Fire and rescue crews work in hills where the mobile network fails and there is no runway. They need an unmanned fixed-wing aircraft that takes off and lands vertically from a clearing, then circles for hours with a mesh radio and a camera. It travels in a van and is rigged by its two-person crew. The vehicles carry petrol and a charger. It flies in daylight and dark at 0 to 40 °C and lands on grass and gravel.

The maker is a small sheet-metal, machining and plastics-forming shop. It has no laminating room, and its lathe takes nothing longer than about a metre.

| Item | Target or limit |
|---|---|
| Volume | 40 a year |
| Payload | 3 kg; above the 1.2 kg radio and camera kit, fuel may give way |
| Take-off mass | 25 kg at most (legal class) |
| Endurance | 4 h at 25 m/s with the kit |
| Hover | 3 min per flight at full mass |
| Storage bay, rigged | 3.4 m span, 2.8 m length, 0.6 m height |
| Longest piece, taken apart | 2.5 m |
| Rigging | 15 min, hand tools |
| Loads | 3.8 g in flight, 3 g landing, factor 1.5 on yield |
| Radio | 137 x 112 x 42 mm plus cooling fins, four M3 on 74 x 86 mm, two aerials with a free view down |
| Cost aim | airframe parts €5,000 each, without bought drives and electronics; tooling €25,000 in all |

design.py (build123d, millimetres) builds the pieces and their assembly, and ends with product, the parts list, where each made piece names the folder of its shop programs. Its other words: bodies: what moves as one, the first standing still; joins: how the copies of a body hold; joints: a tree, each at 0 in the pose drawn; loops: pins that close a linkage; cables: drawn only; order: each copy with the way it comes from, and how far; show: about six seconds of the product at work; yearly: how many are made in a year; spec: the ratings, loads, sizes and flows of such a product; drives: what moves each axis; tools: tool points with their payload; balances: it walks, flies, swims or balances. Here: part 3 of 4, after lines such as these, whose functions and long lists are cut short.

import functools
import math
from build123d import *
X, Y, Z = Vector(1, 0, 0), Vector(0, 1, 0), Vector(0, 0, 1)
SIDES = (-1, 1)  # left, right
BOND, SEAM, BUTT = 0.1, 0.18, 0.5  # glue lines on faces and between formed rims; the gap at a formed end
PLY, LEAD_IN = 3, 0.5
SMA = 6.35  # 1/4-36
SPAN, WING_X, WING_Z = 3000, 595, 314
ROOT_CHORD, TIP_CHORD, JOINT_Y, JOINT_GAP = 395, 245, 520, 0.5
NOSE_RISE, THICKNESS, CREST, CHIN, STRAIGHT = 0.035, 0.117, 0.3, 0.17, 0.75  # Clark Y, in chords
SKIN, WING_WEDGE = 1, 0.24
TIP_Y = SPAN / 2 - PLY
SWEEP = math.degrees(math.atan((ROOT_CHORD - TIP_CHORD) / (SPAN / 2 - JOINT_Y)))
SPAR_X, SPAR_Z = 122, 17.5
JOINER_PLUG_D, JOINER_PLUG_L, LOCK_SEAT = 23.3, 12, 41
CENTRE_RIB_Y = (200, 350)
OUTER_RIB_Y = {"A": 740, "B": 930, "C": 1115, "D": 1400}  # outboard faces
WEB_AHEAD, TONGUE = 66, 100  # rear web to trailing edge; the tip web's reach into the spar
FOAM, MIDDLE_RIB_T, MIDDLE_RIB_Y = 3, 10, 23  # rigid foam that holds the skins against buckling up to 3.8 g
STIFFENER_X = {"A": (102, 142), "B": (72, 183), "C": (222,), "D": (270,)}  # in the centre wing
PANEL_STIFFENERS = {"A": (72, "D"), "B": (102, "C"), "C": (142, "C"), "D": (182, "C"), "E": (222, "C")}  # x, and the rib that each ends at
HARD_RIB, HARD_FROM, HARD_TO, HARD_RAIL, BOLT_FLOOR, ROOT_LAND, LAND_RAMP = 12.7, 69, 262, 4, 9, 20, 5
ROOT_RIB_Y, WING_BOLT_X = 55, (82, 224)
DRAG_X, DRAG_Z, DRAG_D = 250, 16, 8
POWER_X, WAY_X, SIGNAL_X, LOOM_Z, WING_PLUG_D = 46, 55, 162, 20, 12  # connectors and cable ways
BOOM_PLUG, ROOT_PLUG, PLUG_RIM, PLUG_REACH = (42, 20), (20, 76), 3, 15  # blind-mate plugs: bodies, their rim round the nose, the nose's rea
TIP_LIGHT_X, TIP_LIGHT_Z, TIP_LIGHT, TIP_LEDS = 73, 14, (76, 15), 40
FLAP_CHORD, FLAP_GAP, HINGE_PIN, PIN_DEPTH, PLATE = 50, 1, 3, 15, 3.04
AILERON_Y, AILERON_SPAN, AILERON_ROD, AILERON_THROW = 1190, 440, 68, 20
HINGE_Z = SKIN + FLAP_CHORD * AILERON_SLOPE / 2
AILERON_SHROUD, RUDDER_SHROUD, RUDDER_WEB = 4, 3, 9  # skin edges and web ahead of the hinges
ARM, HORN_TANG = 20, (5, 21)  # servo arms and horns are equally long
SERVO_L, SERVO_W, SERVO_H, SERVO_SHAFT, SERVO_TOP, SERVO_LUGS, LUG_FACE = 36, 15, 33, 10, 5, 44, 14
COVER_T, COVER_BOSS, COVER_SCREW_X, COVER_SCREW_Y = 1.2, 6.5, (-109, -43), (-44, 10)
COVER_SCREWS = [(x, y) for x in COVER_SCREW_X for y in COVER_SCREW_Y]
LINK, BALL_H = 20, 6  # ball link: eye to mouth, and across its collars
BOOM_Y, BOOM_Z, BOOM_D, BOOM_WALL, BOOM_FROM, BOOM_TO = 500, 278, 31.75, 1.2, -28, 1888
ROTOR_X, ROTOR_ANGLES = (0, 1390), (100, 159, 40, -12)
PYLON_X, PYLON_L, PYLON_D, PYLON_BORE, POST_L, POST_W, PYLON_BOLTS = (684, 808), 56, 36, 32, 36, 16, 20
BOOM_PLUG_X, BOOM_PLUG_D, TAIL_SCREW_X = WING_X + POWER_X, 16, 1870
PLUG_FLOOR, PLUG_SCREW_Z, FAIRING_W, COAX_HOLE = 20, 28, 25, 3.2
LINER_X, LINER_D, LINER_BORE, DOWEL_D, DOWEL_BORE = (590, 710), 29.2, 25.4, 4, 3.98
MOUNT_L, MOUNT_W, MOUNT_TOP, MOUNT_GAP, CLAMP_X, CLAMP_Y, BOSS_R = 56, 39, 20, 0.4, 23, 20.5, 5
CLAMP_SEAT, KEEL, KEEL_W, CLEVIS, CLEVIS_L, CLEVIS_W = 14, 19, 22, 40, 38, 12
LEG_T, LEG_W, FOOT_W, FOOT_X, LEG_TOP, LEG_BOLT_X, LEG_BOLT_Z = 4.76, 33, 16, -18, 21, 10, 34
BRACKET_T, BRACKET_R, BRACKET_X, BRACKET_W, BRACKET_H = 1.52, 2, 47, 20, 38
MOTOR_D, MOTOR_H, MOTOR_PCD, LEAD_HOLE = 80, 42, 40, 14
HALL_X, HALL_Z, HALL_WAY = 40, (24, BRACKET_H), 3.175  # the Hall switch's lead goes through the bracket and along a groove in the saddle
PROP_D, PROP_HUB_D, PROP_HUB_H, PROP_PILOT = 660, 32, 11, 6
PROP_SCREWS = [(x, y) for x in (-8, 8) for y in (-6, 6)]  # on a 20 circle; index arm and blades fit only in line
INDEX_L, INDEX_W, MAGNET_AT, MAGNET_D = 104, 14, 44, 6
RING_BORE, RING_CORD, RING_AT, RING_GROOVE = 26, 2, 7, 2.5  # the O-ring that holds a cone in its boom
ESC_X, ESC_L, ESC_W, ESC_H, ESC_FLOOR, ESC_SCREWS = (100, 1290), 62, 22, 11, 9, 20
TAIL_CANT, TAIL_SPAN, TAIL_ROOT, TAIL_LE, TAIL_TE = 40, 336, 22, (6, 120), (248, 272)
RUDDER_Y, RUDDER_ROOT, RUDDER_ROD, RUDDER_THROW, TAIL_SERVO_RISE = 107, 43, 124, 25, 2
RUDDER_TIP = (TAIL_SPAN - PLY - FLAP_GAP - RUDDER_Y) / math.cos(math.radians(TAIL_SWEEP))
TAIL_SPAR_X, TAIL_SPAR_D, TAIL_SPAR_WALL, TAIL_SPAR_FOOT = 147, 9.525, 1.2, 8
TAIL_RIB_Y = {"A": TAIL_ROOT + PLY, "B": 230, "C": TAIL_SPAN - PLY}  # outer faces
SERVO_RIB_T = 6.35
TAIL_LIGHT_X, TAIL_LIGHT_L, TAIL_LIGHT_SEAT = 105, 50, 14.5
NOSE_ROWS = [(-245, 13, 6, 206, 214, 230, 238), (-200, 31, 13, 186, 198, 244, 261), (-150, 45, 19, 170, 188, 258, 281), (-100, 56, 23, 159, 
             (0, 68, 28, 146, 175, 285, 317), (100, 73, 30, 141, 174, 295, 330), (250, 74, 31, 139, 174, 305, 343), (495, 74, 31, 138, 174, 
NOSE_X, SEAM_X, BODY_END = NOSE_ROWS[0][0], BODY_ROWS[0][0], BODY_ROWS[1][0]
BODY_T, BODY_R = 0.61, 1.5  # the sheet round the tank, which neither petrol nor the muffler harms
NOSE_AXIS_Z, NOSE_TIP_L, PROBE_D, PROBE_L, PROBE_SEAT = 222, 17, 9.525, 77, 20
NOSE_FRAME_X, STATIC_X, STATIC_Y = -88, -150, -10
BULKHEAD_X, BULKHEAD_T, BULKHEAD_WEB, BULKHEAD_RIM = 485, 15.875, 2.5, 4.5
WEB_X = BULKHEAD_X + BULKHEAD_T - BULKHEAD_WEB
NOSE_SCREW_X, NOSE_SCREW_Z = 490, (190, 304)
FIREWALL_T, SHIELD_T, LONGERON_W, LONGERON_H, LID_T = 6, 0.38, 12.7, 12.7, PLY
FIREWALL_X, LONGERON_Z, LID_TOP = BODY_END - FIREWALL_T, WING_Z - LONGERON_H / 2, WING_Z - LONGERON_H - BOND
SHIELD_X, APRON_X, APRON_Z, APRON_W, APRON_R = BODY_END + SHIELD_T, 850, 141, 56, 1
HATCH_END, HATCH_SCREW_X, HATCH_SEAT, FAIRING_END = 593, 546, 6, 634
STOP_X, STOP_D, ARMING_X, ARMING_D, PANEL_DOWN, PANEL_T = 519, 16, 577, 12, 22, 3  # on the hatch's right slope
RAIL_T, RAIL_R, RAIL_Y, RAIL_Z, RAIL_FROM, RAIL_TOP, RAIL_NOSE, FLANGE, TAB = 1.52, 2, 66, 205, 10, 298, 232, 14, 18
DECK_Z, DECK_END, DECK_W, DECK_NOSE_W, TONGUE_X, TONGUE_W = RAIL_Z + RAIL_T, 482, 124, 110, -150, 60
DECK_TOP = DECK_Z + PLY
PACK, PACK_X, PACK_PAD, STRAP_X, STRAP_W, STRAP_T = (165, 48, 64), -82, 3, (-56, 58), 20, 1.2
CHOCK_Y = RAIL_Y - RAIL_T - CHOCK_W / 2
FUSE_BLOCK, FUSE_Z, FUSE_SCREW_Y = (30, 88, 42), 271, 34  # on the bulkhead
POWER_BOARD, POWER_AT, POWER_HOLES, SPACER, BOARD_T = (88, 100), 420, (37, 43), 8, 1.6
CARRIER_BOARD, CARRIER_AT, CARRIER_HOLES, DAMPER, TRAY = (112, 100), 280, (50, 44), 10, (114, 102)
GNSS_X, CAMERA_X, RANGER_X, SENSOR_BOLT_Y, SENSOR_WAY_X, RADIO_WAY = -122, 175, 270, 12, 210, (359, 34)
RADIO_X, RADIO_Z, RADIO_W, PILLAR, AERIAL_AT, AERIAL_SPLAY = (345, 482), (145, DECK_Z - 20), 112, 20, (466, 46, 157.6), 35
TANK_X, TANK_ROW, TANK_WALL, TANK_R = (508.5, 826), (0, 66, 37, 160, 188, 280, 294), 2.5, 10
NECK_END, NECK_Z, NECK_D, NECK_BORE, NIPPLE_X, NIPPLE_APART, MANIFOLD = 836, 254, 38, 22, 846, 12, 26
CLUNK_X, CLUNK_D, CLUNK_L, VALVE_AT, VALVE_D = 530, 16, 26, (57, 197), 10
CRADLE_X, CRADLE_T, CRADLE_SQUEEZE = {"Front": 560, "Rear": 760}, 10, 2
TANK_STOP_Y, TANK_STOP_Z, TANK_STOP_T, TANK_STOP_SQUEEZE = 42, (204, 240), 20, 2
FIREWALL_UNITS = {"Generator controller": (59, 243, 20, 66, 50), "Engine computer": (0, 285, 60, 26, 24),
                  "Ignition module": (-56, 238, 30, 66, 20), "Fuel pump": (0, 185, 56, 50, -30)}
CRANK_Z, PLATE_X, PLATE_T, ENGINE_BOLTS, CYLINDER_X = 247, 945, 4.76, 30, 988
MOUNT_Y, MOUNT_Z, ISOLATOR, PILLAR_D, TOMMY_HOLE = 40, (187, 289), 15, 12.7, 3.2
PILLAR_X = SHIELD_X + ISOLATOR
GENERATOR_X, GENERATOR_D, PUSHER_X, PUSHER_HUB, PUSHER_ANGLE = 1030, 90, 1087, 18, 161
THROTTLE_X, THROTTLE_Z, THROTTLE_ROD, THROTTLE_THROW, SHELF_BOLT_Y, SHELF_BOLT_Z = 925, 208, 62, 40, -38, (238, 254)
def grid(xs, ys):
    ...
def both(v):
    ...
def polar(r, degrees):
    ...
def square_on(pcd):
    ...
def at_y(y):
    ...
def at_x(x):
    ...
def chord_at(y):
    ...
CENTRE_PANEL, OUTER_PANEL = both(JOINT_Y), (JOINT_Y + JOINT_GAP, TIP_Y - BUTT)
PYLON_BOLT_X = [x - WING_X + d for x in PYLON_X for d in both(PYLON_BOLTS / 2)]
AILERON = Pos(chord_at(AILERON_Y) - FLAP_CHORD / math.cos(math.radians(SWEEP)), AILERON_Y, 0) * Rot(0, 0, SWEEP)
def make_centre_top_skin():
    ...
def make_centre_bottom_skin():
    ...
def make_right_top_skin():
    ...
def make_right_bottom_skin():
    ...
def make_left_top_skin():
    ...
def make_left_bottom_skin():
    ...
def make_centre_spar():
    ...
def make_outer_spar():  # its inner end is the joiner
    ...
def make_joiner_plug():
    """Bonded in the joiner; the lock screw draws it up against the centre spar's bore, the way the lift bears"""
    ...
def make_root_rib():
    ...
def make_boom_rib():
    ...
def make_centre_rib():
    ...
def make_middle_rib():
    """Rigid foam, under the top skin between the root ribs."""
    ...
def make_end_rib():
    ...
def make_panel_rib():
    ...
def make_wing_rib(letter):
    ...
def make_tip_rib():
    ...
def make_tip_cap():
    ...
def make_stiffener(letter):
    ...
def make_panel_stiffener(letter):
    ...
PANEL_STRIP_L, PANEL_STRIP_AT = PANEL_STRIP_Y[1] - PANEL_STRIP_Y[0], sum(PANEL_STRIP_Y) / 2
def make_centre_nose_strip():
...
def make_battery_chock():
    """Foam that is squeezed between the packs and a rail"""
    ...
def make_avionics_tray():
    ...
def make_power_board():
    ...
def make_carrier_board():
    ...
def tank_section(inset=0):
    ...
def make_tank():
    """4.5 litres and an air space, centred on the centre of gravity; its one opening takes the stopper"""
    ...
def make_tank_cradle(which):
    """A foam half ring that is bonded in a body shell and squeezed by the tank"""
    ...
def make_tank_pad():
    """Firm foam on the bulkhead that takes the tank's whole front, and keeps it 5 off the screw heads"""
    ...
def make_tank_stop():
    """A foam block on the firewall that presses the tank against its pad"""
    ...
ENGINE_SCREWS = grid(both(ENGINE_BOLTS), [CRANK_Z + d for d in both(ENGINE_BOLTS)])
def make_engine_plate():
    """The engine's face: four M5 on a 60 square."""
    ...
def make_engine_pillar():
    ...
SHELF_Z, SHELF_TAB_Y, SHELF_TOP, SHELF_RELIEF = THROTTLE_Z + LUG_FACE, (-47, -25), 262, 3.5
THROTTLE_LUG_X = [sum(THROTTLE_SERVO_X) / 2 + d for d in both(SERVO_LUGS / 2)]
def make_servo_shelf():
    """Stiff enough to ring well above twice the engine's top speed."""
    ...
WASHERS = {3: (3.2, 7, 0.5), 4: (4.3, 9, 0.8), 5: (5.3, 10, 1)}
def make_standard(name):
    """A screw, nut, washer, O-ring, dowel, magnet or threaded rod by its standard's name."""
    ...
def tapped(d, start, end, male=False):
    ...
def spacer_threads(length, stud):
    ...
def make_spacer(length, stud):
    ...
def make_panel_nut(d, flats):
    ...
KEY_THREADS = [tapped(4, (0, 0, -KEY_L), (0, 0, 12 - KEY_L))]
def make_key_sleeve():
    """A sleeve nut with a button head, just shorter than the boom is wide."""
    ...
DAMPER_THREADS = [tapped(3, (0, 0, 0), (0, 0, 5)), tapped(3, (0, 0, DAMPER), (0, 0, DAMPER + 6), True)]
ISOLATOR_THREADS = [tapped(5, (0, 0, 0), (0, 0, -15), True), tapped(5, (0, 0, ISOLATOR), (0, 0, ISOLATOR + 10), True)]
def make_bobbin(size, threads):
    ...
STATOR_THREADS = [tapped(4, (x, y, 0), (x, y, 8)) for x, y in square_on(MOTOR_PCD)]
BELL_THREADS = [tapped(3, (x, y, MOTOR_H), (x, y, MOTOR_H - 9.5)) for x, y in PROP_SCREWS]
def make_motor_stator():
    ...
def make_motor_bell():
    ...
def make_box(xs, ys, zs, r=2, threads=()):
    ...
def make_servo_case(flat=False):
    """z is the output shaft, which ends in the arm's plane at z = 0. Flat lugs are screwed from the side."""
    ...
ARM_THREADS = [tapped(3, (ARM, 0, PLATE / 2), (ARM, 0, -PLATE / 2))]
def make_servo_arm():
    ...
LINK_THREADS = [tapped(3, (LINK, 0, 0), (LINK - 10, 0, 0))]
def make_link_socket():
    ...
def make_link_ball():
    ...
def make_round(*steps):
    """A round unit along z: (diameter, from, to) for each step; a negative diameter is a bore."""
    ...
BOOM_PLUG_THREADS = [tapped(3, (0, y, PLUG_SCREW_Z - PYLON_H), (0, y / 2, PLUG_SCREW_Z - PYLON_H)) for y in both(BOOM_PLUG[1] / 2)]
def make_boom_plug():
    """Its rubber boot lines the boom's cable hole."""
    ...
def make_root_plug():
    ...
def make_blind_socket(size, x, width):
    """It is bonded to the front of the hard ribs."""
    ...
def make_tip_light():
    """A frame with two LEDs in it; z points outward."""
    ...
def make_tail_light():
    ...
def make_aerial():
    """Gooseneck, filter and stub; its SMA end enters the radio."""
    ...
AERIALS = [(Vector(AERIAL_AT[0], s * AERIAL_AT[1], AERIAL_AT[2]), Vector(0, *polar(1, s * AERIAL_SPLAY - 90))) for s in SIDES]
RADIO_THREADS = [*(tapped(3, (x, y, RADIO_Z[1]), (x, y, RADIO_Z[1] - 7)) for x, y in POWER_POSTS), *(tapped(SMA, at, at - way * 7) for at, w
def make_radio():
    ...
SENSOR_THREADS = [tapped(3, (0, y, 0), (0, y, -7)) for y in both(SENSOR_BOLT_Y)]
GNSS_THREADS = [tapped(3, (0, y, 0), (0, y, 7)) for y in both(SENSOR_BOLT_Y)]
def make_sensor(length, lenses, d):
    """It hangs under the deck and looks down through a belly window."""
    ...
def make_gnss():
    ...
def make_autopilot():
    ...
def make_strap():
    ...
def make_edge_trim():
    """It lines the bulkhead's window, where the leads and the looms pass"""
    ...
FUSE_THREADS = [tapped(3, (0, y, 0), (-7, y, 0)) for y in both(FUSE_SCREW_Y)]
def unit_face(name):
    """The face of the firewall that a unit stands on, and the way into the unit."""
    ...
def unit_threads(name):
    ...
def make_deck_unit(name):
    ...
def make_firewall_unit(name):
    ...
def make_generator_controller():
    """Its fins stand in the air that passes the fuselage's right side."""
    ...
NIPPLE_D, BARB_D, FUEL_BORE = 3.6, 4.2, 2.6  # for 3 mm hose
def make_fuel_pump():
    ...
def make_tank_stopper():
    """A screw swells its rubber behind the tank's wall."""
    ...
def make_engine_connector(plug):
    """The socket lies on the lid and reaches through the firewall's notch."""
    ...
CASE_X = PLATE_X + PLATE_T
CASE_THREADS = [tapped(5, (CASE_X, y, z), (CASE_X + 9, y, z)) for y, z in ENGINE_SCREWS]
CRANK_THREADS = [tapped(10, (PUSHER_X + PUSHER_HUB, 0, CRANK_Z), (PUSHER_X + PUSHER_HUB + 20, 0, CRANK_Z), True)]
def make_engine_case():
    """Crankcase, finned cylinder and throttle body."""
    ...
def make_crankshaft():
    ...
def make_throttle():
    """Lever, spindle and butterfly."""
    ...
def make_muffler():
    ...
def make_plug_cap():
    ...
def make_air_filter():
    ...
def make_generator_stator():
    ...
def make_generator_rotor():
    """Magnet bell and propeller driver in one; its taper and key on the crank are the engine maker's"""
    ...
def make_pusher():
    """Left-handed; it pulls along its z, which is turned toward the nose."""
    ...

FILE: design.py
# ---------------------------------------------------------------- places

def seat(point, axis, x=None):
    """The place at a point whose z is that axis."""
    return Plane(Vector(point), x_dir=x, z_dir=Vector(axis)).location


class Frame:
    """A frame that may be a mirror image: points and directions go through it."""

    def __init__(self, place, side=1, flip=Y):
        self.place, self.side, self.flip = place, side, flip

    def way(self, v):
        turned = (Location((0, 0, 0), self.place.orientation) * Pos(Vector(v))).position
        return turned if self.side > 0 else turned - self.flip * (2 * turned.dot(self.flip))

    def point(self, *p):
        origin = self.place.position
        return Vector(origin.X, origin.Y * self.side, origin.Z) + self.way(p)

    def seat(self, point, axis, x=None):
        return seat(self.point(*point), self.way(axis), x and self.way(x))

    def flat(self, point, x, y, thickness=0):
        """For a flat piece from z = 0 to thickness, which is turned over on the left."""
        normal = self.way(Vector(x).cross(Vector(y)))
        return seat(self.point(*point) + normal * (thickness * (self.side < 0)), normal * self.side, self.way(x))


WING = Pos(WING_X, 0, WING_Z)
TAIL = Pos(BOOM_TO, BOOM_Y, BOOM_Z) * Rot(90 + TAIL_CANT, 0, 0)
WINGS, AILERONS = [Frame(WING, s) for s in SIDES], [Frame(WING * AILERON * Pos(0, 0, HINGE_Z), s) for s in SIDES]
TAILS, RUDDERS = [Frame(TAIL, s) for s in SIDES], [Frame(TAIL * RUDDER, s) for s in SIDES]
BOOMS = [Pos(0, s * BOOM_Y, BOOM_Z) for s in SIDES]
MOUNTS = [boom * Pos(x, 0, 0) for x in ROTOR_X for boom in BOOMS]
MOTOR_Z = MOUNT_TOP + BRACKET_T
OUTWARD = [Rot(0, 0, turn) for turn in (0, 0, 180, 180)]
ROTORS = [mount * Pos(0, 0, MOTOR_Z) * Rot(0, 0, turn) for mount, turn in zip(MOUNTS, ROTOR_ANGLES)]
KNOB_X = (-LEG_BOLT_X, -LEG_BOLT_X, LEG_BOLT_X, LEG_BOLT_X)
PROP_TOP = MOTOR_H + PLATE + PROP_HUB_H
TRAY_Z, POWER_Z = DECK_TOP + DAMPER, DECK_TOP + SPACER
CARRIER_Z = TRAY_Z + PLY + SPACER
PACK_Z = DECK_TOP + PACK_PAD
AUTOPILOT_AT, TELEMETRY_AT, TELEMETRY, AIRSPEED_AT = (-8, 0), (27, 0), (20, 44, 8), (NOSE_FRAME_X + PLY, 0, 164)
CLUNK_Z = tank_section(TANK_WALL + 1.5 * BOND)[1][1] + CLUNK_D / 2
SEAM_SLOPE = NOSE_RISE * math.tan(math.radians(SWEEP))
PUSHER = seat((PUSHER_X, 0, CRANK_Z), X, (0, *polar(1, PUSHER_ANGLE)))


def rib_at(frame, y, thickness=PLY):
    """A rib whose outer face lies at y."""
    return frame.flat((0, y, 0), X, Z, thickness)

class Linkage:
    """A servo's arm, the pushrod and the lever that it moves, as a parallelogram; the balls lie on the side that axis points to."""

    def __init__(self, shaft, hinge, axis, arm, body):
        self.shaft, self.hinge, self.axis, self.arm = shaft, hinge, axis, arm
        self.case, self.output = seat(shaft, axis, body), seat(shaft, axis, arm)
        self.eyes = [p + arm * ARM + axis * (PLATE + BALL_H) / 2 for p in (shaft, hinge)]
        self.way = (hinge - shaft).normalized()
        self.sockets = [seat(eye, axis, self.way * k) for eye, k in zip(self.eyes, (1, -1))]
        self.screws = [seat(eye + axis * BALL_H / 2, axis) for eye in self.eyes]
        self.rod = seat(self.eyes[0] + self.way * (LINK - 8), -self.way)
        self.nuts = [seat(eye + self.way * k * LINK, self.way * k) for eye, k in zip(self.eyes, (1, -1))]
        self.lugs = [self.case * Pos(SERVO_L / 2 - SERVO_SHAFT + d, 0, 2 - LUG_FACE) for d in both(SERVO_LUGS / 2)]


LINKAGES = [*(Linkage(f.point(-AILERON_ROD, 0, 0), f.point(0, 0, 0), f.way(Y), f.way(-Z), f.way(-X)) for f in AILERONS),
            *(Linkage(f.point(-RUDDER_ROD, 0, TAIL_SERVO_RISE), f.point(0, 0, 0), f.way(Y), f.way(Z), f.way(X)) for f in RUDDERS),
            Linkage(Vector(THROTTLE_X, -THROTTLE_ROD, THROTTLE_Z), Vector(THROTTLE_X, 0, THROTTLE_Z), -Z, -X, X)]
SURFACES = ["left aileron", "right aileron", "left ruddervator", "right ruddervator", "throttle"]
ROTOR_NAMES = ["front left rotor", "front right rotor", "rear left rotor", "rear right rotor"]


def stiffener_at(frame, x):
    return frame.flat((x - FOAM / 2, 0, 0), Y, Z, FOAM)


def tail_place(frame):
    return frame.flat((0, 0, 0), X, Y)


def flap_place(frame):
    return frame.flat((0, 0, 0), X, Y) if frame in RUDDERS else frame.seat((0, 0, 0), Z, X)


def rod_name(distance):
    return f"ROD M3x{distance - 2 * (LINK - 8)}"


# each standard part: its name in the product, and what it is
# Screws that go into tapped metal have a nylon locking patch (DIN 267-28), as liquid threadlockers craze polycarbonate
STANDARD = {
    "Wing bolt": "ISO4762 M6x20", "Pylon bolt": "ISO4762 M5x20", "Pylon dowel": "ISO2338 4x30", "Plug screw": "ISO7380 M3x6", "Panel lock screw": "ISO4762 M4x25", "Drag pin": "ISO2338 8x40", "Hinge pin": "ISO2338 3x20",
    "Cover screw": "ISO7380 M3x6", "Servo screw": "TAPPING 2.9x9.5", "Tail servo screw": "ISO7380 M3x8", "Servo bolt": "ISO7380 M3x10", "Servo nut": "ISO10511 M3", "Ball screw": "ISO7380 M3x10",
    "Aileron rod": rod_name(AILERON_ROD), "Rudder rod": rod_name(RUDDER_ROD), "Throttle rod": rod_name(THROTTLE_ROD), "Rod nut": "ISO4032 M3",
    "Clamp screw": "ISO4762 M4x25", "Motor screw": "ISO4762 M4x12", "Key screw": "ISO7380 M4x10", "Bed screw": "ISO7380 M3x6", "Cone ring": f"ORING {RING_BORE}x{RING_CORD}", "Propeller screw": "ISO4762 M3x25",
    "Index magnet": f"MAGNET {MAGNET_D}x3", "Knob screw": "ISO7380 M4x20", "Leg pin": "ISO4026 M4x12", "Tail lock screw": "ISO7380 M4x6",
    "Nose screw": "ISO7380 M3x6", "Hatch screw": "ISO4762 M4x16", "Longeron screw": "ISO4762 M4x12", "Firewall screw": "ISO4762 M4x16", "Firewall washer": "ISO7089 M4", "Fuse screw": "ISO7380 M3x8",
    "Rail bolt": "ISO7380 M4x10", "Rail nut": "ISO10511 M4", "Deck bolt": "ISO7380 M3x10", "Deck nut": "ISO10511 M3",
    "Board screw": "ISO7380 M3x6", "Damper screw": "ISO7380 M3x6", "Sensor screw": "ISO7380 M3x8", "Unit screw": "ISO7380 M3x12", "Deck screw": "ISO7380 M3x8",
    "Isolator washer": "ISO7089 M5", "Isolator nut": "ISO10511 M5", "Engine screw": "ISO4762 M5x12", "Shelf screw": "ISO4762 M4x8", "Pusher nut": "ISO10511 M10",
}


def copies(piece, places):
    return [place * piece for place in places]


def standard(name, places):
    return copies(make_standard(STANDARD[name]), places)


if __name__ == "__main__":
    assembly = Compound(children=[
        Pos(0, 0, 0) * make_right_body_shell(),  # Right body shell-1
        Pos(0, 0, 0) * make_left_body_shell(),  # Left body shell-1
        at_x(BULKHEAD_X).location * make_bulkhead(),  # Bulkhead-1
        at_x(FIREWALL_X).location * make_firewall(),  # Firewall-1
        at_x(BODY_END).location * make_heat_shield(),  # Heat shield-1
        *copies(make_longeron(), [Pos(0, y, z) for y, z in LONGERON_ENDS]),  # Longeron
        *standard("Longeron screw", [seat((WEB_X, y, z), -X) for y, z in LONGERON_ENDS]),  # Longeron screw
        KEEL_PLACE * make_keel_bar(),  # Keel bar-1
        Pos(0, 0, LID_TOP - LID_T) * make_lid(),  # Lid-1
        *standard("Firewall washer", [seat((SHIELD_X, y, z), X) for y, z in FIREWALL_SCREWS]),  # Firewall washer
        *standard("Firewall screw", [seat((SHIELD_X + WASHERS[4][2], y, z), X) for y, z in FIREWALL_SCREWS]),  # Firewall screw
        at_x(WEB_X - BOND).location * make_edge_trim(),  # Edge trim-1
        Pos(WEB_X, 0, FUSE_Z) * make_box((-FUSE_BLOCK[0], 0), both(FUSE_BLOCK[1] / 2), both(FUSE_BLOCK[2] / 2), 2, FUSE_THREADS),  # Fuse block-1
        *standard("Fuse screw", [seat((LONGERON_X[0], y, z), X) for y, z in FUSE_SCREWS]),  # Fuse screw
        Pos(0, 0, 0) * make_tank(),  # Tank-1
        *copies(make_tank_cradle("Front"), [Frame(Pos(), s).flat((CRADLE_X["Front"], 0, 0), Y, Z, CRADLE_T) for s in SIDES]),  # Front cradle
        *copies(make_tank_cradle("Rear"), [Frame(Pos(), s).flat((CRADLE_X["Rear"], 0, 0), Y, Z, CRADLE_T) for s in SIDES]),  # Rear cradle
        at_x(LONGERON_X[0]).location * make_tank_pad(),  # Tank pad-1
        *copies(make_tank_stop(), [at_y(y).location for y in both(TANK_STOP_Y)]),  # Tank stop
        Pos(0, 0, 0) * make_tank_stopper(),  # Tank stopper-1
        seat((CLUNK_X, 0, CLUNK_Z), X) * make_round((CLUNK_D, 0, CLUNK_L), (NIPPLE_D, CLUNK_L, CLUNK_L + NIPPLE_L)),  # Clunk-1
        seat((SHIELD_X, *VALVE_AT), X) * make_round((15, 0, 3), (11, 3, 14), (VALVE_D, -11, 0), (NIPPLE_D, -11 - NIPPLE_L, -11), (-6, 6, 14)),  # Fuelling valve-1
        seat((FIREWALL_X, *VALVE_AT), -X) * make_panel_nut(VALVE_D, 13),  # Valve nut-1
        Pos(0, 0, 0) * make_generator_controller(),  # Generator controller-1
        Pos(0, 0, 0) * make_firewall_unit("Engine computer"),  # Engine computer-1
        Pos(0, 0, 0) * make_firewall_unit("Ignition module"),  # Ignition module-1
        Pos(0, 0, 0) * make_fuel_pump(),  # Fuel pump-1
        *standard("Unit screw", [seat((x - way * (SHIELD_X - FIREWALL_X), y, z), X * -way) for name in FIREWALL_UNITS for x, way in [unit_face(name)] for y, z in UNIT_SCREWS[name]]),  # Unit screw
        *copies(make_round((GROMMET_D + 0.6, 0, FIREWALL_T + SHIELD_T), (GROMMET_D + 3, FIREWALL_T + SHIELD_T, FIREWALL_T + 2), (-GROMMET_D + 7, 0, 9)), [seat((FIREWALL_X, y, z), X) for y, z in GROMMETS]),  # Grommet
        seat((NIPPLE_X, body_inside(NIPPLE_X) + BOND + BODY_T, VENT_Z), Y) * make_round((VENT_D + 0.4, -2.5, 0), (VENT_D + 3, 0, 1.5), (3 - VENT_D, -2.5, 1.5)),  # Vent grommet-1
        Pos(0, 0, 0) * make_engine_connector(False),  # Engine socket-1
        Pos(0, 0, 0) * make_engine_connector(True),  # Engine plug-1
        WING * Pos(WAY_X, 0, 0) * make_root_plug(),  # Root plug-1
        seat(ARMING_AT, SLOPE_OUT) * make_round((ARMING_D, -16, 0), (16, 0, 3), (-8, -6, 3)),  # Arming socket-1
        seat(ARMING_AT, SLOPE_OUT) * make_round((8, -5.9, 3), (14, 3, 18)),  # Arming plug-1
        seat(STOP_AT, SLOPE_OUT) * make_round((STOP_D - 1, -24, -10), (STOP_D, -10, 0), (20, 0, 3), (10, 3, 9), (28, 9, 16)),  # Stop button-1
        seat(STOP_AT - SLOPE_OUT * PANEL_T, -SLOPE_OUT) * make_panel_nut(STOP_D, 19),  # Button nut-1
        seat(ARMING_AT - SLOPE_OUT * PANEL_T, -SLOPE_OUT) * make_panel_nut(ARMING_D, 14),  # Socket nut-1
        Pos(0, 0, 0) * make_hatch(),  # Hatch-1
        *standard("Hatch screw", [Pos(HATCH_SCREW_X, y, WING_Z + HATCH_SEAT) for y in both(ROOT_RIB_Y)]),  # Hatch screw

        Pos(0, 0, 0) * make_right_nose_shell(),  # Right nose shell-1
        Pos(0, 0, 0) * make_left_nose_shell(),  # Left nose shell-1
        at_x(NOSE_FRAME_X).location * make_nose_frame(),  # Nose frame-1
        Pos(0, 0, 0) * make_nose_tip(),  # Nose tip-1
        seat((NOSE_X - NOSE_TIP_L, 0, NOSE_AXIS_Z), -X) * make_probe(),  # Probe-1
        seat((PROBE_END, 0, NOSE_AXIS_Z), X) * make_round((PROBE_BORE - BOND, -6, 1), (3.4, 1, NIPPLE_L), (-2, -6, NIPPLE_L)),  # Hose nipple-1
        seat(STATIC_AT + STATIC_WAY * 0.2, STATIC_WAY) * make_round((10, 0, 2), (5, -3, 0), (3.4, -10, -3), (-1.5, -10, 2)),  # Static port-1
        Pos(AIRSPEED_AT) * make_box((BOND, 12), both(12), (0, 20)),  # Airspeed sensor-1
        *standard("Nose screw", [seat((NOSE_SCREW_X, s * (NOSE_ROWS[-1][1] + BOND), z), Y * s) for s in SIDES for z in NOSE_SCREW_Z]),  # Nose screw

        Pos(0, 0, 0) * make_left_rail(),  # Left rail-1
        Pos(0, 0, 0) * make_right_rail(),  # Right rail-1
        *standard("Rail bolt", [seat((LONGERON_X[0], y, z), X) for y, z in RAIL_BOLTS]),  # Rail bolt
        *standard("Rail nut", [seat((WEB_X - RAIL_T, y, z), -X) for y, z in RAIL_BOLTS]),  # Rail nut
        Pos(0, 0, DECK_Z) * make_deck(),  # Deck-1
        *standard("Deck bolt", [Pos(x, y, DECK_TOP) for x, y in DECK_BOLTS]),  # Deck bolt
        *standard("Deck nut", [seat((x, y, RAIL_Z), -Z) for x, y in DECK_BOLTS]),  # Deck nut
        Pos(0, 0, DECK_TOP) * make_battery_pad(),  # Battery pad-1
        *copies(make_battery_chock(), [Pos(0, y, DECK_TOP) for y in both(CHOCK_Y)]),  # Battery chock
        *copies(make_box((0, PACK[0]), both(PACK[1] / 2), (0, PACK[2]), 4), [Pos(PACK_X, y, PACK_Z) for y in both(PACK[1] / 2 + 0.2)]),  # Battery
        *copies(make_strap(), [Pos(x, 0, 0) for x in STRAP_X]),  # Battery strap
        Pos(0, 0, 0) * make_deck_unit("Main fuse"),  # Main fuse-1
        Pos(0, 0, 0) * make_deck_unit("Contactor"),  # Contactor-1
        Pos(0, 0, 0) * make_deck_unit("Battery monitor"),  # Battery monitor-1
        Pos(0, 0, 0) * make_deck_unit("Servo regulator"),  # Servo regulator-1
        *standard("Deck screw", [seat((x, y, DECK_Z), -Z) for x, y in DECK_UNIT_SCREWS]),  # Deck screw
        *copies(make_spacer(SPACER, 8), [Pos(x, y, DECK_TOP) for x, y in POWER_POSTS]),  # Power spacer
        Pos(POWER_AT, 0, POWER_Z) * make_power_board(),  # Power board-1
        *copies(make_bobbin(DAMPER, DAMPER_THREADS), [Pos(x, y, DECK_TOP) for x, y in CARRIER_POSTS]),  # Damper
        *standard("Damper screw", [seat((x, y, DECK_Z), -Z) for x, y in CARRIER_POSTS]),  # Damper screw
        Pos(0, 0, TRAY_Z) * make_avionics_tray(),  # Avionics tray-1
        *copies(make_spacer(SPACER, 0), [Pos(x, y, TRAY_Z + PLY) for x, y in CARRIER_POSTS]),  # Carrier spacer
        Pos(CARRIER_AT, 0, CARRIER_Z) * make_carrier_board(),  # Carrier board-1
        *standard("Board screw", [Pos(x, y, z + BOARD_T) for z, posts in ((POWER_Z, POWER_POSTS), (CARRIER_Z, CARRIER_POSTS)) for x, y in posts]),  # Board screw
        Pos(CARRIER_AT + AUTOPILOT_AT[0], 0, CARRIER_Z + BOARD_T) * make_autopilot(),  # Autopilot-1
        Pos(CARRIER_AT + TELEMETRY_AT[0], 0, CARRIER_Z + BOARD_T) * make_box(both(TELEMETRY[0] / 2), both(TELEMETRY[1] / 2), (0, TELEMETRY[2]), 1),  # Telemetry modem-1
        Pos(GNSS_X, 0, DECK_TOP) * make_gnss(),  # Satellite receiver-1
        Pos(CAMERA_X, 0, DECK_Z) * make_sensor(84, (-18, 18), 28),  # Camera-1
        Pos(RANGER_X, 0, DECK_Z) * make_sensor(54, (-12, 12), 20),  # Range finder-1
        *standard("Sensor screw", [*(Pos(x, y, DECK_TOP) for x, y in SENSOR_BOLTS), *(seat((x, y, DECK_Z), -Z) for x, y in GNSS_BOLTS)]),  # Sensor screw
        *copies(make_spacer(PILLAR, 6), [Pos(x, y, RADIO_Z[1]) for x, y in POWER_POSTS]),  # Radio pillar
        Pos(0, 0, 0) * make_radio(),  # Radio-1
        *copies(make_aerial(), [seat(at, way) for at, way in AERIALS]),  # Aerial

        *copies(make_bobbin(ISOLATOR, ISOLATOR_THREADS), [seat((SHIELD_X, y, z), X) for y, z in ISOLATORS]),  # Isolator
        *standard("Isolator washer", [seat((FIREWALL_X, y, z), -X) for y, z in ISOLATORS]),  # Isolator washer
        *standard("Isolator nut", [seat((FIREWALL_X - WASHERS[5][2], y, z), -X) for y, z in ISOLATORS]),  # Isolator nut
        *copies(make_engine_pillar(), [seat((PILLAR_X, y, z), X) for y, z in ISOLATORS]),  # Engine pillar
        at_x(PLATE_X).location * make_engine_plate(),  # Engine plate-1
        *standard("Engine screw", [*(seat((PLATE_X, y, z), -X) for y, z in ENGINE_SCREWS), *(seat((CASE_X, y, z), X) for y, z in ISOLATORS)]),  # Engine screw
        Pos(0, 0, 0) * make_engine_case(),  # Engine-1
        Pos(0, 0, 0) * make_crankshaft(),  # Crankshaft-1
        seat(LINKAGES[4].hinge, -Z, -X) * make_throttle(),  # Throttle-1
        Pos(0, 0, 0) * make_muffler(),  # Muffler-1
        Pos(0, 0, 0) * make_plug_cap(),  # Plug cap-1
        Pos(0, 0, 0) * make_air_filter(),  # Air filter-1
        Pos(0, 0, 0) * make_generator_stator(),  # Generator stator-1
        Pos(0, 0, 0) * make_generator_rotor(),  # Generator rotor-1
        PUSHER * Pos(0, 0, PUSHER_HUB) * Rot(180, 0, 0) * make_pusher(),  # Pusher-1
        PUSHER * Pos(0, 0, PUSHER_HUB) * make_round((38, 0, 4), (-10.2, 0, 4)),  # Pusher washer-1
        *standard("Pusher nut", [PUSHER * Pos(0, 0, PUSHER_HUB + 4)]),  # Pusher nut
        Pos(0, 0, 0) * make_servo_shelf(),  # Servo shelf-1
        *standard("Shelf screw", [seat((PLATE_X - PLATE, SHELF_BOLT_Y, z), -X) for z in SHELF_BOLT_Z]),  # Shelf screw

        WING * make_centre_bottom_skin(),  # Centre bottom skin-1
        WING * make_centre_top_skin(),  # Centre top skin-1
        WING * Pos(SPAR_X, 0, SPAR_Z) * make_centre_spar(),  # Centre spar-1
        *copies(make_root_rib(), [rib_at(f, ROOT_RIB_Y, 0) for f in WINGS]),  # Root rib
        *copies(make_boom_rib(), [rib_at(f, BOOM_Y, 0) for f in WINGS]),  # Boom rib
        *copies(make_centre_rib(), [rib_at(f, y) for y in CENTRE_RIB_Y for f in WINGS]),  # Centre rib
        *copies(make_end_rib(), [rib_at(f, JOINT_Y) for f in WINGS]),  # End rib
        WINGS[1].flat((ROOT_CHORD - WEB_AHEAD - PLY, -JOINT_Y, SKIN + BOND), Y, Z) * make_centre_web(),  # Centre web-1
        *copies(make_middle_rib(), [rib_at(f, MIDDLE_RIB_Y, MIDDLE_RIB_T) for f in WINGS]),  # Middle rib
        *copies(make_stiffener("A"), [stiffener_at(f, x) for x in STIFFENER_X["A"] for f in WINGS]),  # Stiffener A
        *copies(make_stiffener("B"), [stiffener_at(f, x) for x in STIFFENER_X["B"] for f in WINGS]),  # Stiffener B
        *copies(make_stiffener("C"), [stiffener_at(f, x) for x in STIFFENER_X["C"] for f in WINGS]),  # Stiffener C
        *copies(make_stiffener("D"), [stiffener_at(f, x) for x in STIFFENER_X["D"] for f in WINGS]),  # Stiffener D
        WING * Pos(0, 0, NOSE_RISE * ROOT_CHORD) * make_centre_nose_strip(),  # Centre nose strip-1
        *standard("Drag pin", [f.seat((DRAG_X, BOOM_Y - HARD_RIB / 2, DRAG_Z), Y) for f in WINGS]),  # Drag pin
        *copies(make_blind_socket(BOOM_PLUG, POWER_X, BOOM_PLUG[1] + 4), [WING * Pos(POWER_X, s * BOOM_Y, 0) for s in SIDES]),  # Boom socket
        WING * Pos(WAY_X, 0, 0) * make_blind_socket(ROOT_PLUG, WAY_X, 2 * ROOT_RIB_Y + HARD_RIB),  # Root socket-1
        *copies(make_round((WING_PLUG_D, -10, 0), (-9, -6, 0)), [f.seat((SIGNAL_X, JOINT_Y, LOOM_Z), Y) for f in WINGS]),  # Wing socket
        Pos(0, 0, 0) * make_wing_fairing(),  # Wing fairing-1
        *standard("Wing bolt", [WING * Pos(x, y, BOLT_FLOOR) for x, y in grid(WING_BOLT_X, both(ROOT_RIB_Y))]),  # Wing bolt
        *standard("Panel lock screw", [f.seat((SPAR_X, BOOM_Y, LOCK_SEAT), Z) for f in WINGS]),  # Panel lock screw

        WING * make_left_bottom_skin(),  # Left bottom skin-1
        WING * make_right_bottom_skin(),  # Right bottom skin-1
        WING * make_left_top_skin(),  # Left top skin-1
        WING * make_right_top_skin(),  # Right top skin-1
        *copies(make_outer_spar(), [f.seat((SPAR_X, 0, SPAR_Z), Z, X * f.side) for f in WINGS]),  # Outer spar
        *copies(make_joiner_plug(), [f.seat((SPAR_X, BOOM_Y, SPAR_Z), Y, Z) for f in WINGS]),  # Joiner plug
        *copies(make_panel_rib(), [rib_at(f, OUTER_PANEL[0] + 2 * PLY, 2 * PLY) for f in WINGS]),  # Panel rib
        *copies(make_wing_rib("A"), [rib_at(f, OUTER_RIB_Y["A"]) for f in WINGS]),  # Wing rib A
        *copies(make_wing_rib("B"), [rib_at(f, OUTER_RIB_Y["B"]) for f in WINGS]),  # Wing rib B
        *copies(make_wing_rib("C"), [rib_at(f, OUTER_RIB_Y["C"]) for f in WINGS]),  # Wing rib C
        *copies(make_wing_rib("D"), [rib_at(f, OUTER_RIB_Y["D"]) for f in WINGS]),  # Wing rib D
        *copies(make_tip_rib(), [rib_at(f, TIP_Y) for f in WINGS]),  # Tip rib
        *copies(make_panel_stiffener("A"), [stiffener_at(f, PANEL_STIFFENERS["A"][0]) for f in WINGS]),  # Panel stiffener A
        *copies(make_panel_stiffener("B"), [stiffener_at(f, PANEL_STIFFENERS["B"][0]) for f in WINGS]),  # Panel stiffener B
        *copies(make_panel_stiffener("C"), [stiffener_at(f, PANEL_STIFFENERS["C"][0]) for f in WINGS]),  # Panel stiffener C
        *copies(make_panel_stiffener("D"), [stiffener_at(f, PANEL_STIFFENERS["D"][0]) for f in WINGS]),  # Panel stiffener D
        *copies(make_panel_stiffener("E"), [stiffener_at(f, PANEL_STIFFENERS["E"][0]) for f in WINGS]),  # Panel stiffener E
        *copies(make_panel_nose_strip(), [f.seat((0, PANEL_STRIP_AT, NOSE_RISE * chord_at(PANEL_STRIP_AT)), (0, SEAM_SLOPE, 1), X) for f in WINGS]),  # Panel nose strip
        *copies(make_tip_cap(), [rib_at(f, SPAN / 2) for f in WINGS]),  # Tip cap
        *copies(make_tip_web(), [f.flat((SPAR_X - PLY / 2, OUTER_RIB_Y["C"] + BOND, SKIN + BOND), Y, Z, PLY) for f in WINGS]),  # Tip web
        *copies(make_aileron_web(), [f.flat((FLAP_CHORD - WEB_AHEAD - PLY, AILERON_WEB_Y[0], SKIN + BOND - HINGE_Z), Y, Z, PLY) for f in AILERONS]),  # Aileron web
        *copies(make_aileron_hinge(), [rib_at(f, y, 0) for f in AILERONS for y in both(AILERON_SPAN / 2 + FLAP_GAP + PLATE / 2)]),  # Aileron hinge
        *copies(make_aileron(), [flap_place(f) for f in AILERONS]),  # Aileron
        *copies(make_servo_doubler(), [f.flat((0, 0, SKIN + BOND - HINGE_Z), X, Y, PLATE) for f in AILERONS]),  # Servo doubler
        AILERONS[0].seat((0, 0, -HINGE_Z), Z, X) * make_left_servo_cover(),  # Left servo cover-1
        AILERONS[1].seat((0, 0, -HINGE_Z), Z, X) * make_right_servo_cover(),  # Right servo cover-1
        *standard("Cover screw", [f.seat((x, y, -HINGE_Z - COVER_T), -Z) for f in AILERONS for x, y in COVER_SCREWS]),  # Cover screw
        *copies(make_round((7, -6.5, -5), (8, -5, 0), (WING_PLUG_D, 0, 12)), [f.seat((SIGNAL_X, OUTER_PANEL[0], LOOM_Z), Y) for f in WINGS]),  # Wing plug
        WINGS[0].seat((TIP_LIGHT_X, SPAN / 2, TIP_LIGHT_Z), Y, X) * make_tip_light(),  # Left tip light-1
        WINGS[1].seat((TIP_LIGHT_X, SPAN / 2, TIP_LIGHT_Z), Y, X) * make_tip_light(),  # Right tip light-1

        *copies(make_servo_case(), [LINKAGES[k].case for k in (0, 1, 4)]),  # Servo
        *copies(make_servo_case(flat=True), [k.case for k in LINKAGES[2:4]]),  # Tail servo
        *copies(make_servo_arm(), [k.output for k in LINKAGES]),  # Servo arm
        *standard("Servo screw", [place for k in LINKAGES[:2] for place in k.lugs]),  # Servo screw
        *standard("Tail servo screw", [f.seat((x, FLAT_LUG_Y, FLAT_LUG_SEAT + 2), Z) for f in RUDDERS for x in TAIL_LUG_X]),  # Tail servo screw
        *standard("Servo bolt", LINKAGES[4].lugs),  # Servo bolt
        *standard("Servo nut", [Pos(x, -THROTTLE_ROD, SHELF_Z + PLATE) for x in THROTTLE_LUG_X]),  # Servo nut
        *copies(make_link_socket(), [place for k in LINKAGES for place in k.sockets]),  # Link socket
        *copies(make_link_ball(), [place for k in LINKAGES for place in k.sockets]),  # Link ball
        *standard("Ball screw", [place for k in LINKAGES for place in k.screws]),  # Ball screw
        *standard("Aileron rod", [k.rod for k in LINKAGES[:2]]),  # Aileron rod
        *standard("Rudder rod", [k.rod for k in LINKAGES[2:4]]),  # Rudder rod
        *standard("Throttle rod", [LINKAGES[4].rod]),  # Throttle rod
        *standard("Rod nut", [place for k in LINKAGES for place in k.nuts]),  # Rod nut
        *copies(make_horn(), [*(f.flat((0, 0, 0), X, -Z) for f in AILERONS), *(f.flat((0, 0, 0), X, Z) for f in RUDDERS)]),  # Horn
        *standard("Hinge pin", [*(f.seat((0, s * (AILERON_SPAN / 2 - PIN_DEPTH), 0), Y * s) for f in AILERONS for s in SIDES),
                                *(f.seat((0, y, 0), Y * s) for f in RUDDERS for y, s in ((PIN_DEPTH - RUDDER_ROOT, -1), (RUDDER_TIP - PIN_DEPTH - 1, 1)))]),  # Hinge pin

        *copies(make_boom(), BOOMS),  # Boom
        *copies(make_pylon(), [boom * at_x(x).location for boom in BOOMS for x in PYLON_X]),  # Pylon

        *copies(make_boom_liner(), BOOMS),  # Boom liner
        *copies(make_pylon_spacer(), [boom * at_x(sum(PYLON_X) / 2).location for boom in BOOMS]),  # Pylon spacer
        *standard("Pylon dowel", [boom * Pos(x, 0, LINER_BORE / 2) for boom in BOOMS for x in PYLON_X]),  # Pylon dowel
        *standard("Pylon bolt", [f.seat((x, BOOM_Y, BOLT_FLOOR), Z) for f in WINGS for x in PYLON_BOLT_X]),  # Pylon bolt
        *copies(make_plug_fairing(), [boom * Pos(BOOM_PLUG_X, 0, 0) for boom in BOOMS]),  # Plug fairing
        *copies(make_boom_plug(), [boom * Pos(BOOM_PLUG_X, 0, PYLON_H) for boom in BOOMS]),  # Boom plug
        *standard("Plug screw", [boom * seat((BOOM_PLUG_X, s * FAIRING_W / 2, PLUG_SCREW_Z), Y * s) for boom in BOOMS for s in SIDES]),  # Plug screw
        BOOMS[0] * seat((BOOM_PLUG_X, 0, -PYLON_D / 2 - 3), -Z) * make_round((6.3, -4.5, 0), (9, 0, 10), (7, 10, 60)),  # Whip aerial-1
        *copies(make_boom_cone(), [boom * seat((BOOM_FROM, 0, 0), -X) for boom in BOOMS]),  # Boom cone
        *standard("Cone ring", [boom * seat((BOOM_FROM + RING_AT, 0, 0), -X) for boom in BOOMS]),  # Cone ring
        *copies(make_controller_bed(), [boom * Pos(x, 0, -BOND) for x in ESC_X for boom in BOOMS]),  # Controller bed
        *standard("Bed screw", [boom * seat((x + d, 0, -BOOM_D / 2), -Z) for x in ESC_X for boom in BOOMS for d in both(ESC_SCREWS)]),  # Bed screw
        *copies(make_box(both(ESC_L / 2), both(ESC_W / 2), (0, ESC_H)), [boom * Pos(x, 0, -ESC_FLOOR) for x in ESC_X for boom in BOOMS]),  # Motor controller
        *copies(make_motor_saddle(), MOUNTS),  # Motor saddle
        *copies(make_leg_clamp(), MOUNTS),  # Leg clamp
        *standard("Clamp screw", [m * seat((x, y, -CLAMP_SEAT), -Z) for m in MOUNTS for x, y in CLAMP_SCREWS]),  # Clamp screw
        *copies(make_key_sleeve(), [m * seat((0, -BOOM_D / 2, 0), -Y) for m in MOUNTS]),  # Key sleeve
        *standard("Key screw", [m * seat((0, BOOM_D / 2, 0), Y) for m in MOUNTS]),  # Key screw
        *copies(make_round((LEAD_HOLE + 0.4, 0, 5), (2 - LEAD_HOLE, 0, 5)), [m * Pos(0, 0, MOUNT_TOP - 7) for m in MOUNTS]),  # Lead bush
        *copies(make_sensor_bracket(), [m * turn * Pos(0, 0, MOUNT_TOP) for m, turn in zip(MOUNTS, OUTWARD)]),  # Sensor bracket
        *copies(make_box((BRACKET_T - BRACKET_X + BOND, -MOTOR_D / 2 - 2), both(6), HALL_Z, 0.5), [m * turn * Pos(0, 0, MOUNT_TOP) for m, turn in zip(MOUNTS, OUTWARD)]),  # Hall switch
        *copies(make_motor_stator(), [m * Pos(0, 0, MOTOR_Z) for m in MOUNTS]),  # Motor stator
        *copies(make_motor_bell(), ROTORS),  # Motor bell
        *standard("Motor screw", [m * seat((x, y, MOTOR_SEAT), -Z) for m in MOUNTS for x, y in square_on(MOTOR_PCD)]),  # Motor screw
        *copies(make_index_arm(), [r * Pos(0, 0, MOTOR_H) for r in ROTORS]),  # Index arm
        *standard("Index magnet", [r * Pos(x, 0, MOTOR_H) for r in ROTORS for x in both(MAGNET_AT)]),  # Index magnet
        *copies(make_lift_propeller(-1), [ROTORS[k] * Pos(0, 0, MOTOR_H + PLATE) for k in (0, 3)]),  # Clockwise propeller
        *copies(make_lift_propeller(1), [ROTORS[k] * Pos(0, 0, MOTOR_H + PLATE) for k in (1, 2)]),  # Anticlockwise propeller
        *copies(make_propeller_cap(), [r * Pos(0, 0, PROP_TOP) for r in ROTORS]),  # Propeller cap
        *standard("Propeller screw", [r * Pos(x, y, PROP_TOP + PLATE) for r in ROTORS for x, y in PROP_SCREWS]),  # Propeller screw
        *copies(make_leg(KNOB_X[0]), [m * at_y(0).location for m in MOUNTS[:2]]),  # Front leg
        *copies(make_leg(KNOB_X[2]), [m * at_y(0).location for m in MOUNTS[2:]]),  # Rear leg
        *standard("Leg pin", [m * seat((-x, CLEVIS_W / 2, -LEG_BOLT_Z), Y) for m, x in zip(MOUNTS, KNOB_X)]),  # Leg pin
        *copies(make_release_knob(), [m * seat((x, -(CLEVIS_W + LEG_T) / 2, -LEG_BOLT_Z), Y, Z) for m, x in zip(MOUNTS, KNOB_X)]),  # Release knob
        *standard("Knob screw", [m * seat((x, -CLEVIS_W / 2 - LEG_T, -LEG_BOLT_Z), -Y) for m, x in zip(MOUNTS, KNOB_X)]),  # Knob screw

        *copies(make_tail_sleeve(), [boom * Pos(BOOM_TO, 0, 0) for boom in BOOMS]),  # Tail sleeve
        *standard("Tail lock screw", [boom * Pos(TAIL_SCREW_X, 0, BOOM_D / 2) for boom in BOOMS]),  # Tail lock screw
        tail_place(TAILS[0]) * make_left_pod(),  # Left pod-1
        tail_place(TAILS[1]) * make_right_pod(),  # Right pod-1
        *copies(make_tail_light(), [boom * seat((BOOM_TO + TAIL_LIGHT_X, 0, -TAIL_LIGHT_SEAT - BOND), -Z, X) for boom in BOOMS]),  # Tail light
        *copies(make_tail_spar(), [tail_place(f) * Pos(TAIL_SPAR_X, 0, 0) for f in TAILS]),  # Tail spar
        *copies(make_tail_rib("A"), [rib_at(f, TAIL_RIB_Y["A"]) for f in TAILS]),  # Tail rib A
        *copies(make_tail_rib("B"), [rib_at(f, TAIL_RIB_Y["B"]) for f in TAILS]),  # Tail rib B
        *copies(make_tail_rib("C"), [rib_at(f, TAIL_RIB_Y["C"]) for f in TAILS]),  # Tail rib C
        *copies(make_servo_rib(), [rib_at(f, -LUG_FACE, SERVO_RIB_T) for f in RUDDERS]),  # Servo rib
        *copies(make_tail_web(), [f.flat((-RUDDER_WEB - PLY, TAIL_WEB_Y[0], -TAIL_WEB_H / 2), Y, Z, PLY) for f in RUDDERS]),  # Tail web
        *copies(make_rudder_hinge(), [rib_at(f, -RUDDER_ROOT - FLAP_GAP - PLATE / 2, 0) for f in RUDDERS]),  # Rudder hinge
        *copies(make_tail_cap(), [tail_place(f) * at_y(TAIL_SPAN).location for f in TAILS]),  # Tail cap
        *copies(make_ruddervator(), [flap_place(f) for f in RUDDERS]),  # Ruddervator
        tail_place(TAILS[0]) * make_left_outer_skin(),  # Left outer skin-1
        tail_place(TAILS[0]) * make_left_inner_skin(),  # Left inner skin-1
        tail_place(TAILS[1]) * make_right_outer_skin(),  # Right outer skin-1
        tail_place(TAILS[1]) * make_right_inner_skin(),  # Right inner skin-1
    ])


# ---------------------------------------------------------------- product

def some(piece, *numbers):
    return [f"{piece}-{n}" for n in numbers]


def batch(piece, k, each):
    """The copies of a piece that belong to the k-th of several like units."""
    return some(piece, *range(k * each + 1, (k + 1) * each + 1))


def every(piece, count):
    return batch(piece, 0, count)


def made(material, finish, *names, **more):
    return {name: {"folder": name.lower().replace(" ", "_"), "material": material, "finish": finish, **more} for name in names}


def bought(what, finish, grams, material=None, threads=None):
    return {"bought": what, "finish": finish, "grams": grams, **({"material": material} if material else {}), **({"threads": threads} if threads else {})}


ALLOY, STRONG, BENDING = "aluminium 6061-T6", "aluminium 7075-T6", "aluminium 5052-H32"
WHITE, GREY, BLACK, BRIGHT, DARK = "#f1f1ec paint", "#c9c5b8 paint", "#15171b paint", "aluminium", "black plastic"
MOTOR = "brushless outrunner motor 80 x 42, 135 rpm/V, 12S 3 kW, two ball bearings"
SERVO = "waterproof digital servo 36 x 15 x 33, 7.4 V, 2.1 N m, steel gears, with aluminium arm"
ENGINE = "two-stroke petrol motor 35 cm3 2.2 kW with injection, throttle, muffler, air filter and starter-generator 48 V 400 W on the crank"
BALL_LINK = "ball link M3"

PIECES = {
    **made("PC", WHITE, "Left nose shell", "Right nose shell"),
    **made(BENDING, GREY, "Left body shell", "Right body shell"),
    **made("PC", "#dcdad0 paint", "Centre top skin", "Centre bottom skin", "Left top skin", "Left bottom skin", "Right top skin", "Right bottom skin"),
    **made("PC", BLACK, "Left inner skin", "Left outer skin", "Right inner skin", "Right outer skin"),
    **made("plywood", "plywood", "Centre rib", "End rib", "Panel rib", "Wing rib A", "Wing rib B", "Wing rib C", "Wing rib D", "Tip rib", "Centre web", "Aileron web", "Tip web",
           "Tail rib A", "Tail rib B", "Tail rib C", "Tail web", "Nose frame", "Firewall", "Lid", "Deck", "Avionics tray"),
    **made("spruce", "#dcdad0 paint", "Aileron"),
    **made("spruce", BLACK, "Ruddervator"),
    **made("spruce", "spruce", "Centre nose strip", "Panel nose strip"),
    **made("foam", "#d8c890 plastic", "Middle rib", *(f"Stiffener {letter}" for letter in STIFFENER_X), *(f"Panel stiffener {letter}" for letter in PANEL_STIFFENERS)),
    **made("ASA", "white plastic", "Tip cap", "Wing fairing"),
    **made("ASA", "#dcdad0 plastic", "Left servo cover", "Right servo cover"),
    **made("ASA", "#6c829c plastic", "Hatch"),
    **made("ASA", DARK, "Nose tip", "Plug fairing", "Pylon spacer", "Left pod", "Right pod", "Tail cap", "Boom cone"),
    **made("HDPE", "#e8e4d0 plastic", "Tank"),
    **made("foam", "dark grey plastic", "Front cradle", "Rear cradle", "Tank pad", "Tank stop", "Battery pad", "Battery chock"),
    **made(STRONG, BLACK, "Boom"),
    **made(STRONG, "#8d8b84 paint", "Front leg", "Rear leg"),
    **made(STRONG, BRIGHT, "Centre spar", "Outer spar", "Tail spar", "Boom liner", "Pylon", "Motor saddle", "Leg clamp", "Longeron"),
    **made(ALLOY, BRIGHT, "Root rib", "Boom rib", "Bulkhead", "Keel bar", "Joiner plug", "Aileron hinge", "Rudder hinge", "Controller bed",
           "Servo doubler", "Servo rib", "Tail sleeve", "Probe", "Engine pillar", "Propeller cap", "Index arm"),
    **made(ALLOY, BLACK, "Horn", "Engine plate"),
    **made(ALLOY, "#d8283c paint", "Release knob"),
    **made(BENDING, BRIGHT, "Sensor bracket", "Left rail", "Right rail", "Servo shelf", "Heat shield"),
    **made("FR4", "black plastic", "Power board", "Carrier board"),
    **{name: {"bought": what} for name, what in STANDARD.items()},
    "Motor stator": bought(MOTOR, BLACK, 330, threads=STATOR_THREADS),
    "Motor bell": bought(MOTOR, BLACK, 200, threads=BELL_THREADS),
    "Clockwise propeller": bought("carbon propeller 26 x 8.5, balanced, clockwise", BLACK, 68),
    "Anticlockwise propeller": bought("carbon propeller 26 x 8.5, balanced, anticlockwise", BLACK, 68),
    "Motor controller": bought("brushless speed controller 12S 80 A, CAN bus, with propeller parking", DARK, 45),
    "Hall switch": bought("Hall switch 5 V, sealed", DARK, 2),
    "Servo": bought(SERVO, "#1c8fd0 plastic", 37),
    "Tail servo": bought(SERVO, "#1c8fd0 plastic", 37),  # the same, in the case with flat lugs
    "Servo arm": bought(SERVO, BLACK, 4, threads=ARM_THREADS),
    "Link socket": bought(BALL_LINK, DARK, 0.6, threads=LINK_THREADS),
    "Link ball": bought(BALL_LINK, "brass", 0.6),
    "Engine": bought(ENGINE, "#3a3c40 paint", 820, threads=CASE_THREADS),
    "Crankshaft": bought(ENGINE, "steel", 210, threads=CRANK_THREADS),
    "Throttle": bought(ENGINE, "brass", 10, threads=ARM_THREADS),
    "Muffler": bought(ENGINE, BLACK, 190),
    "Plug cap": bought(ENGINE, "#b01830 plastic", 25),
    "Air filter": bought(ENGINE, DARK, 15),
    "Generator stator": bought(ENGINE, BRIGHT, 260),
    "Generator rotor": bought(ENGINE, BLACK, 210),
    "Pusher": bought("pusher propeller 18 x 12, left-handed, glass-filled nylon", "#55585c plastic", 105),
    "Pusher washer": bought("propeller washer 38 x 10", BRIGHT, 11, ALLOY),
    "Isolator": bought("rubber isolator 15 x 15, M5 studs", "black rubber", 9, threads=ISOLATOR_THREADS),
    "Generator controller": bought("sealed starter-generator controller and 12S charger, 400 W, with heat sink, CAN bus, crank pulse output and propeller parking", BLACK, 150, threads=unit_threads("Generator controller")),
    "Engine computer": bought("sealed fuel injection controller 12 V, CAN bus, with fuel counter", DARK, 55, threads=unit_threads("Engine computer")),
    "Ignition module": bought("capacitor discharge ignition 12 V", DARK, 85, threads=unit_threads("Ignition module")),
    "Fuel pump": bought("sealed brushless fuel pump 12 V 3 bar in a 50 ml header tank, with filter, regulator, air return and low-level switch", BRIGHT, 115, threads=unit_threads("Fuel pump")),
    "Tank stopper": bought("expanding tank stopper 22 with roll-over vent and four barbed brass nipples for 3 mm hose", "black rubber", 32, "rubber NBR"),
    "Clunk": bought("felt clunk for petrol, with nipple for 3 mm hose", "brass", 14),
    "Fuelling valve": bought("dry-break fuelling valve for 3 mm hose, panel mount M10", BRIGHT, 12, threads=[tapped(VALVE_D, (0, 0, 0), (0, 0, -11), True)]),
    "Valve nut": bought("panel nut M10", BRIGHT, 1, threads=[tapped(VALVE_D, (0, 0, 0), (0, 0, 3))]),
    "Engine socket": bought("sealed latching connector 60 V, 2 x 20 A and 6 ways, keyed, socket", DARK, 9),
    "Engine plug": bought("sealed latching connector 60 V, 2 x 20 A and 6 ways, keyed, plug", DARK, 9),
    "Grommet": bought("grommet 13", "black rubber", 0.6, "rubber"),
    "Vent grommet": bought("grommet 8", "black rubber", 0.2, "rubber NBR"),
    "Key sleeve": bought("button head sleeve nut M4, 31.5 long", BRIGHT, 2, ALLOY, KEY_THREADS),
    "Lead bush": bought("grommet 14", "black rubber", 0.2, "rubber"),
    "Edge trim": bought("rubber edge trim for 2.5 mm sheet", "black rubber", 2, "rubber EPDM"),
    "Main fuse": bought("bolt-down fuse 58 V 200 A in a covered holder", DARK, 50, threads=unit_threads("Main fuse")),
    "Contactor": bought("sealed contactor 60 V 150 A, 300 A for a minute, 48 V coil, with pre-charge, stud covers and a 10 A fuse on its live stud", DARK, 200, threads=unit_threads("Contactor")),
    "Battery monitor": bought("12S battery monitor and balancer with 300 A shunt, two thermistor inputs and CAN bus", DARK, 60, threads=unit_threads("Battery monitor")),
    "Fuse block": bought("covered bus bars 58 V 250 A with walls between the studs, and fuses of 2 x 100 A, 15 A and 7.5 A", DARK, 130, threads=FUSE_THREADS),
    "Servo regulator": bought("servo regulator 12S to 7.4 V 20 A, two redundant channels", BRIGHT, 55, threads=unit_threads("Servo regulator")),
    "Arming socket": bought("anti-spark arming connector 60 V 10 A, panel socket", "yellow plastic", 5, threads=[tapped(ARMING_D, (0, 0, 0), (0, 0, -16), True)]),
    "Socket nut": bought("panel nut M12 x 1", DARK, 1, threads=[tapped(ARMING_D, (0, 0, 0), (0, 0, 3))]),
    "Button nut": bought("panel nut M16 x 1", DARK, 1, threads=[tapped(STOP_D, (0, 0, 0), (0, 0, 3))]),
    "Arming plug": bought("anti-spark arming connector 60 V 10 A, loop plug", "red plastic", 4),
    "Stop button": bought("sealed latching stop switch 16 mm, two break contacts 60 V 3 A", "red plastic", 18, threads=[tapped(STOP_D, (0, 0, 0), (0, 0, -10), True)]),
    "Battery": bought("lithium polymer pack 6S 22.2 V 8 Ah 45C with thermistor and balance lead, for an external protection monitor", "#2b3138 plastic", 1150),
    "Battery strap": bought("hook-and-loop strap 20 mm", "red plastic", 7, "fabric"),
    "Power spacer": bought("hex spacer M3 x 8, male-female", "brass", 1.5, threads=spacer_threads(SPACER, 8)),
    "Carrier spacer": bought("hex spacer M3 x 8, female", "brass", 1.2, threads=spacer_threads(SPACER, 0)),
    "Radio pillar": bought("hex spacer M3 x 20, male-female", "brass", 4, threads=spacer_threads(PILLAR, 6)),
    "Damper": bought("vibration damper 10 x 10, M3 male-female", "black rubber", 2, threads=DAMPER_THREADS),
    "Autopilot": bought("autopilot module 5 V 2.5 W, three inertial units and two barometers", "#e8701a plastic", 35),
    "Telemetry modem": bought("radio modem module 900 MHz 5 V 1 W", BRIGHT, 15),
    "Satellite receiver": bought("satellite receiver with compass, 5 V, CAN bus", DARK, 45, threads=GNSS_THREADS),
    "Airspeed sensor": bought("differential pressure sensor 5 V, CAN bus", DARK, 8),
    "Hose nipple": bought("hose nipple for 3 mm hose", "brass", 1),
    "Static port": bought("static pressure port for 3 mm hose", BRIGHT, 2, ALLOY),
    "Camera": bought("day and thermal camera 12 V 4 W", DARK, 220, threads=SENSOR_THREADS),
    "Range finder": bought("laser range finder 5 V, 100 m", DARK, 60, threads=SENSOR_THREADS),
    "Radio": bought("mesh radio 12 V 20 W, two SMA ports", BLACK, 780, threads=RADIO_THREADS),
    "Aerial": bought("gooseneck aerial with filter, SMA", "#9a9ea2 paint", 70, threads=[tapped(SMA, (0, 0, 0), (0, 0, -6), True)]),
    "Whip aerial": bought("whip aerial 900 MHz, SMA", "black rubber", 9),
    "Boom socket": bought("blind-mate socket 60 V, 2 x 150 A, 8 ways and coaxial, keyed", DARK, 30),
    "Boom plug": bought("floating blind-mate plug 60 V, 2 x 150 A, 8 ways and coaxial, keyed, with boot", DARK, 30, threads=BOOM_PLUG_THREADS),
    "Root socket": bought("blind-mate socket 60 V, 4 x 150 A, 20 ways and coaxial, keyed", DARK, 55),
    "Root plug": bought("floating blind-mate plug 60 V, 4 x 150 A, 20 ways and coaxial, keyed", DARK, 45),
    "Wing socket": bought("circular socket, 6 ways 5 A, keyed, with contacts that float 0.5", DARK, 3),
    "Wing plug": bought("circular plug, 6 ways 5 A, keyed", DARK, 3),
    "Left tip light": bought("LED navigation light, red, 7.4 V 1 W", "#f04058 plastic", 12),
    "Right tip light": bought("LED navigation light, green, 7.4 V 1 W", "#30c070 plastic", 12),
    "Tail light": bought("LED status light 7.4 V 0.5 W", "#cfe0d6 plastic", 5),
}

HANDS = ("Left", "Right")
PROPELLERS = ["Clockwise propeller-1", "Anticlockwise propeller-1", "Anticlockwise propeller-2", "Clockwise propeller-2"]
SERVOS = [*every("Servo", 2), *every("Tail servo", 2), "Servo-3"]
RODS = [*every("Aileron rod", 2), *every("Rudder rod", 2), "Throttle rod-1"]
FLAPS, LEGS = [*every("Aileron", 2), *every("Ruddervator", 2)], [*every("Front leg", 2), *every("Rear leg", 2)]
STIFFENERS = [name for letter, xs in STIFFENER_X.items() for name in every(f"Stiffener {letter}", 2 * len(xs))]
THROWS = [AILERON_THROW] * 2 + [RUDDER_THROW] * 2 + [THROTTLE_THROW]
BODIES, JOINTS, LOOPS, DRIVES, JOINS = {"airframe": []}, [], [], [], []


def hinge(name, at, axis, members, on="airframe", throw=None):
    BODIES[name] = members
    JOINTS.append({"name": name, "type": "hinge", "on": on, "moves": name, "at": list(at), "axis": list(axis), **({"range": list(both(throw))} if throw else {})})


def join(how, one, *others):
    JOINS.extend([one, other, how] for other in others)
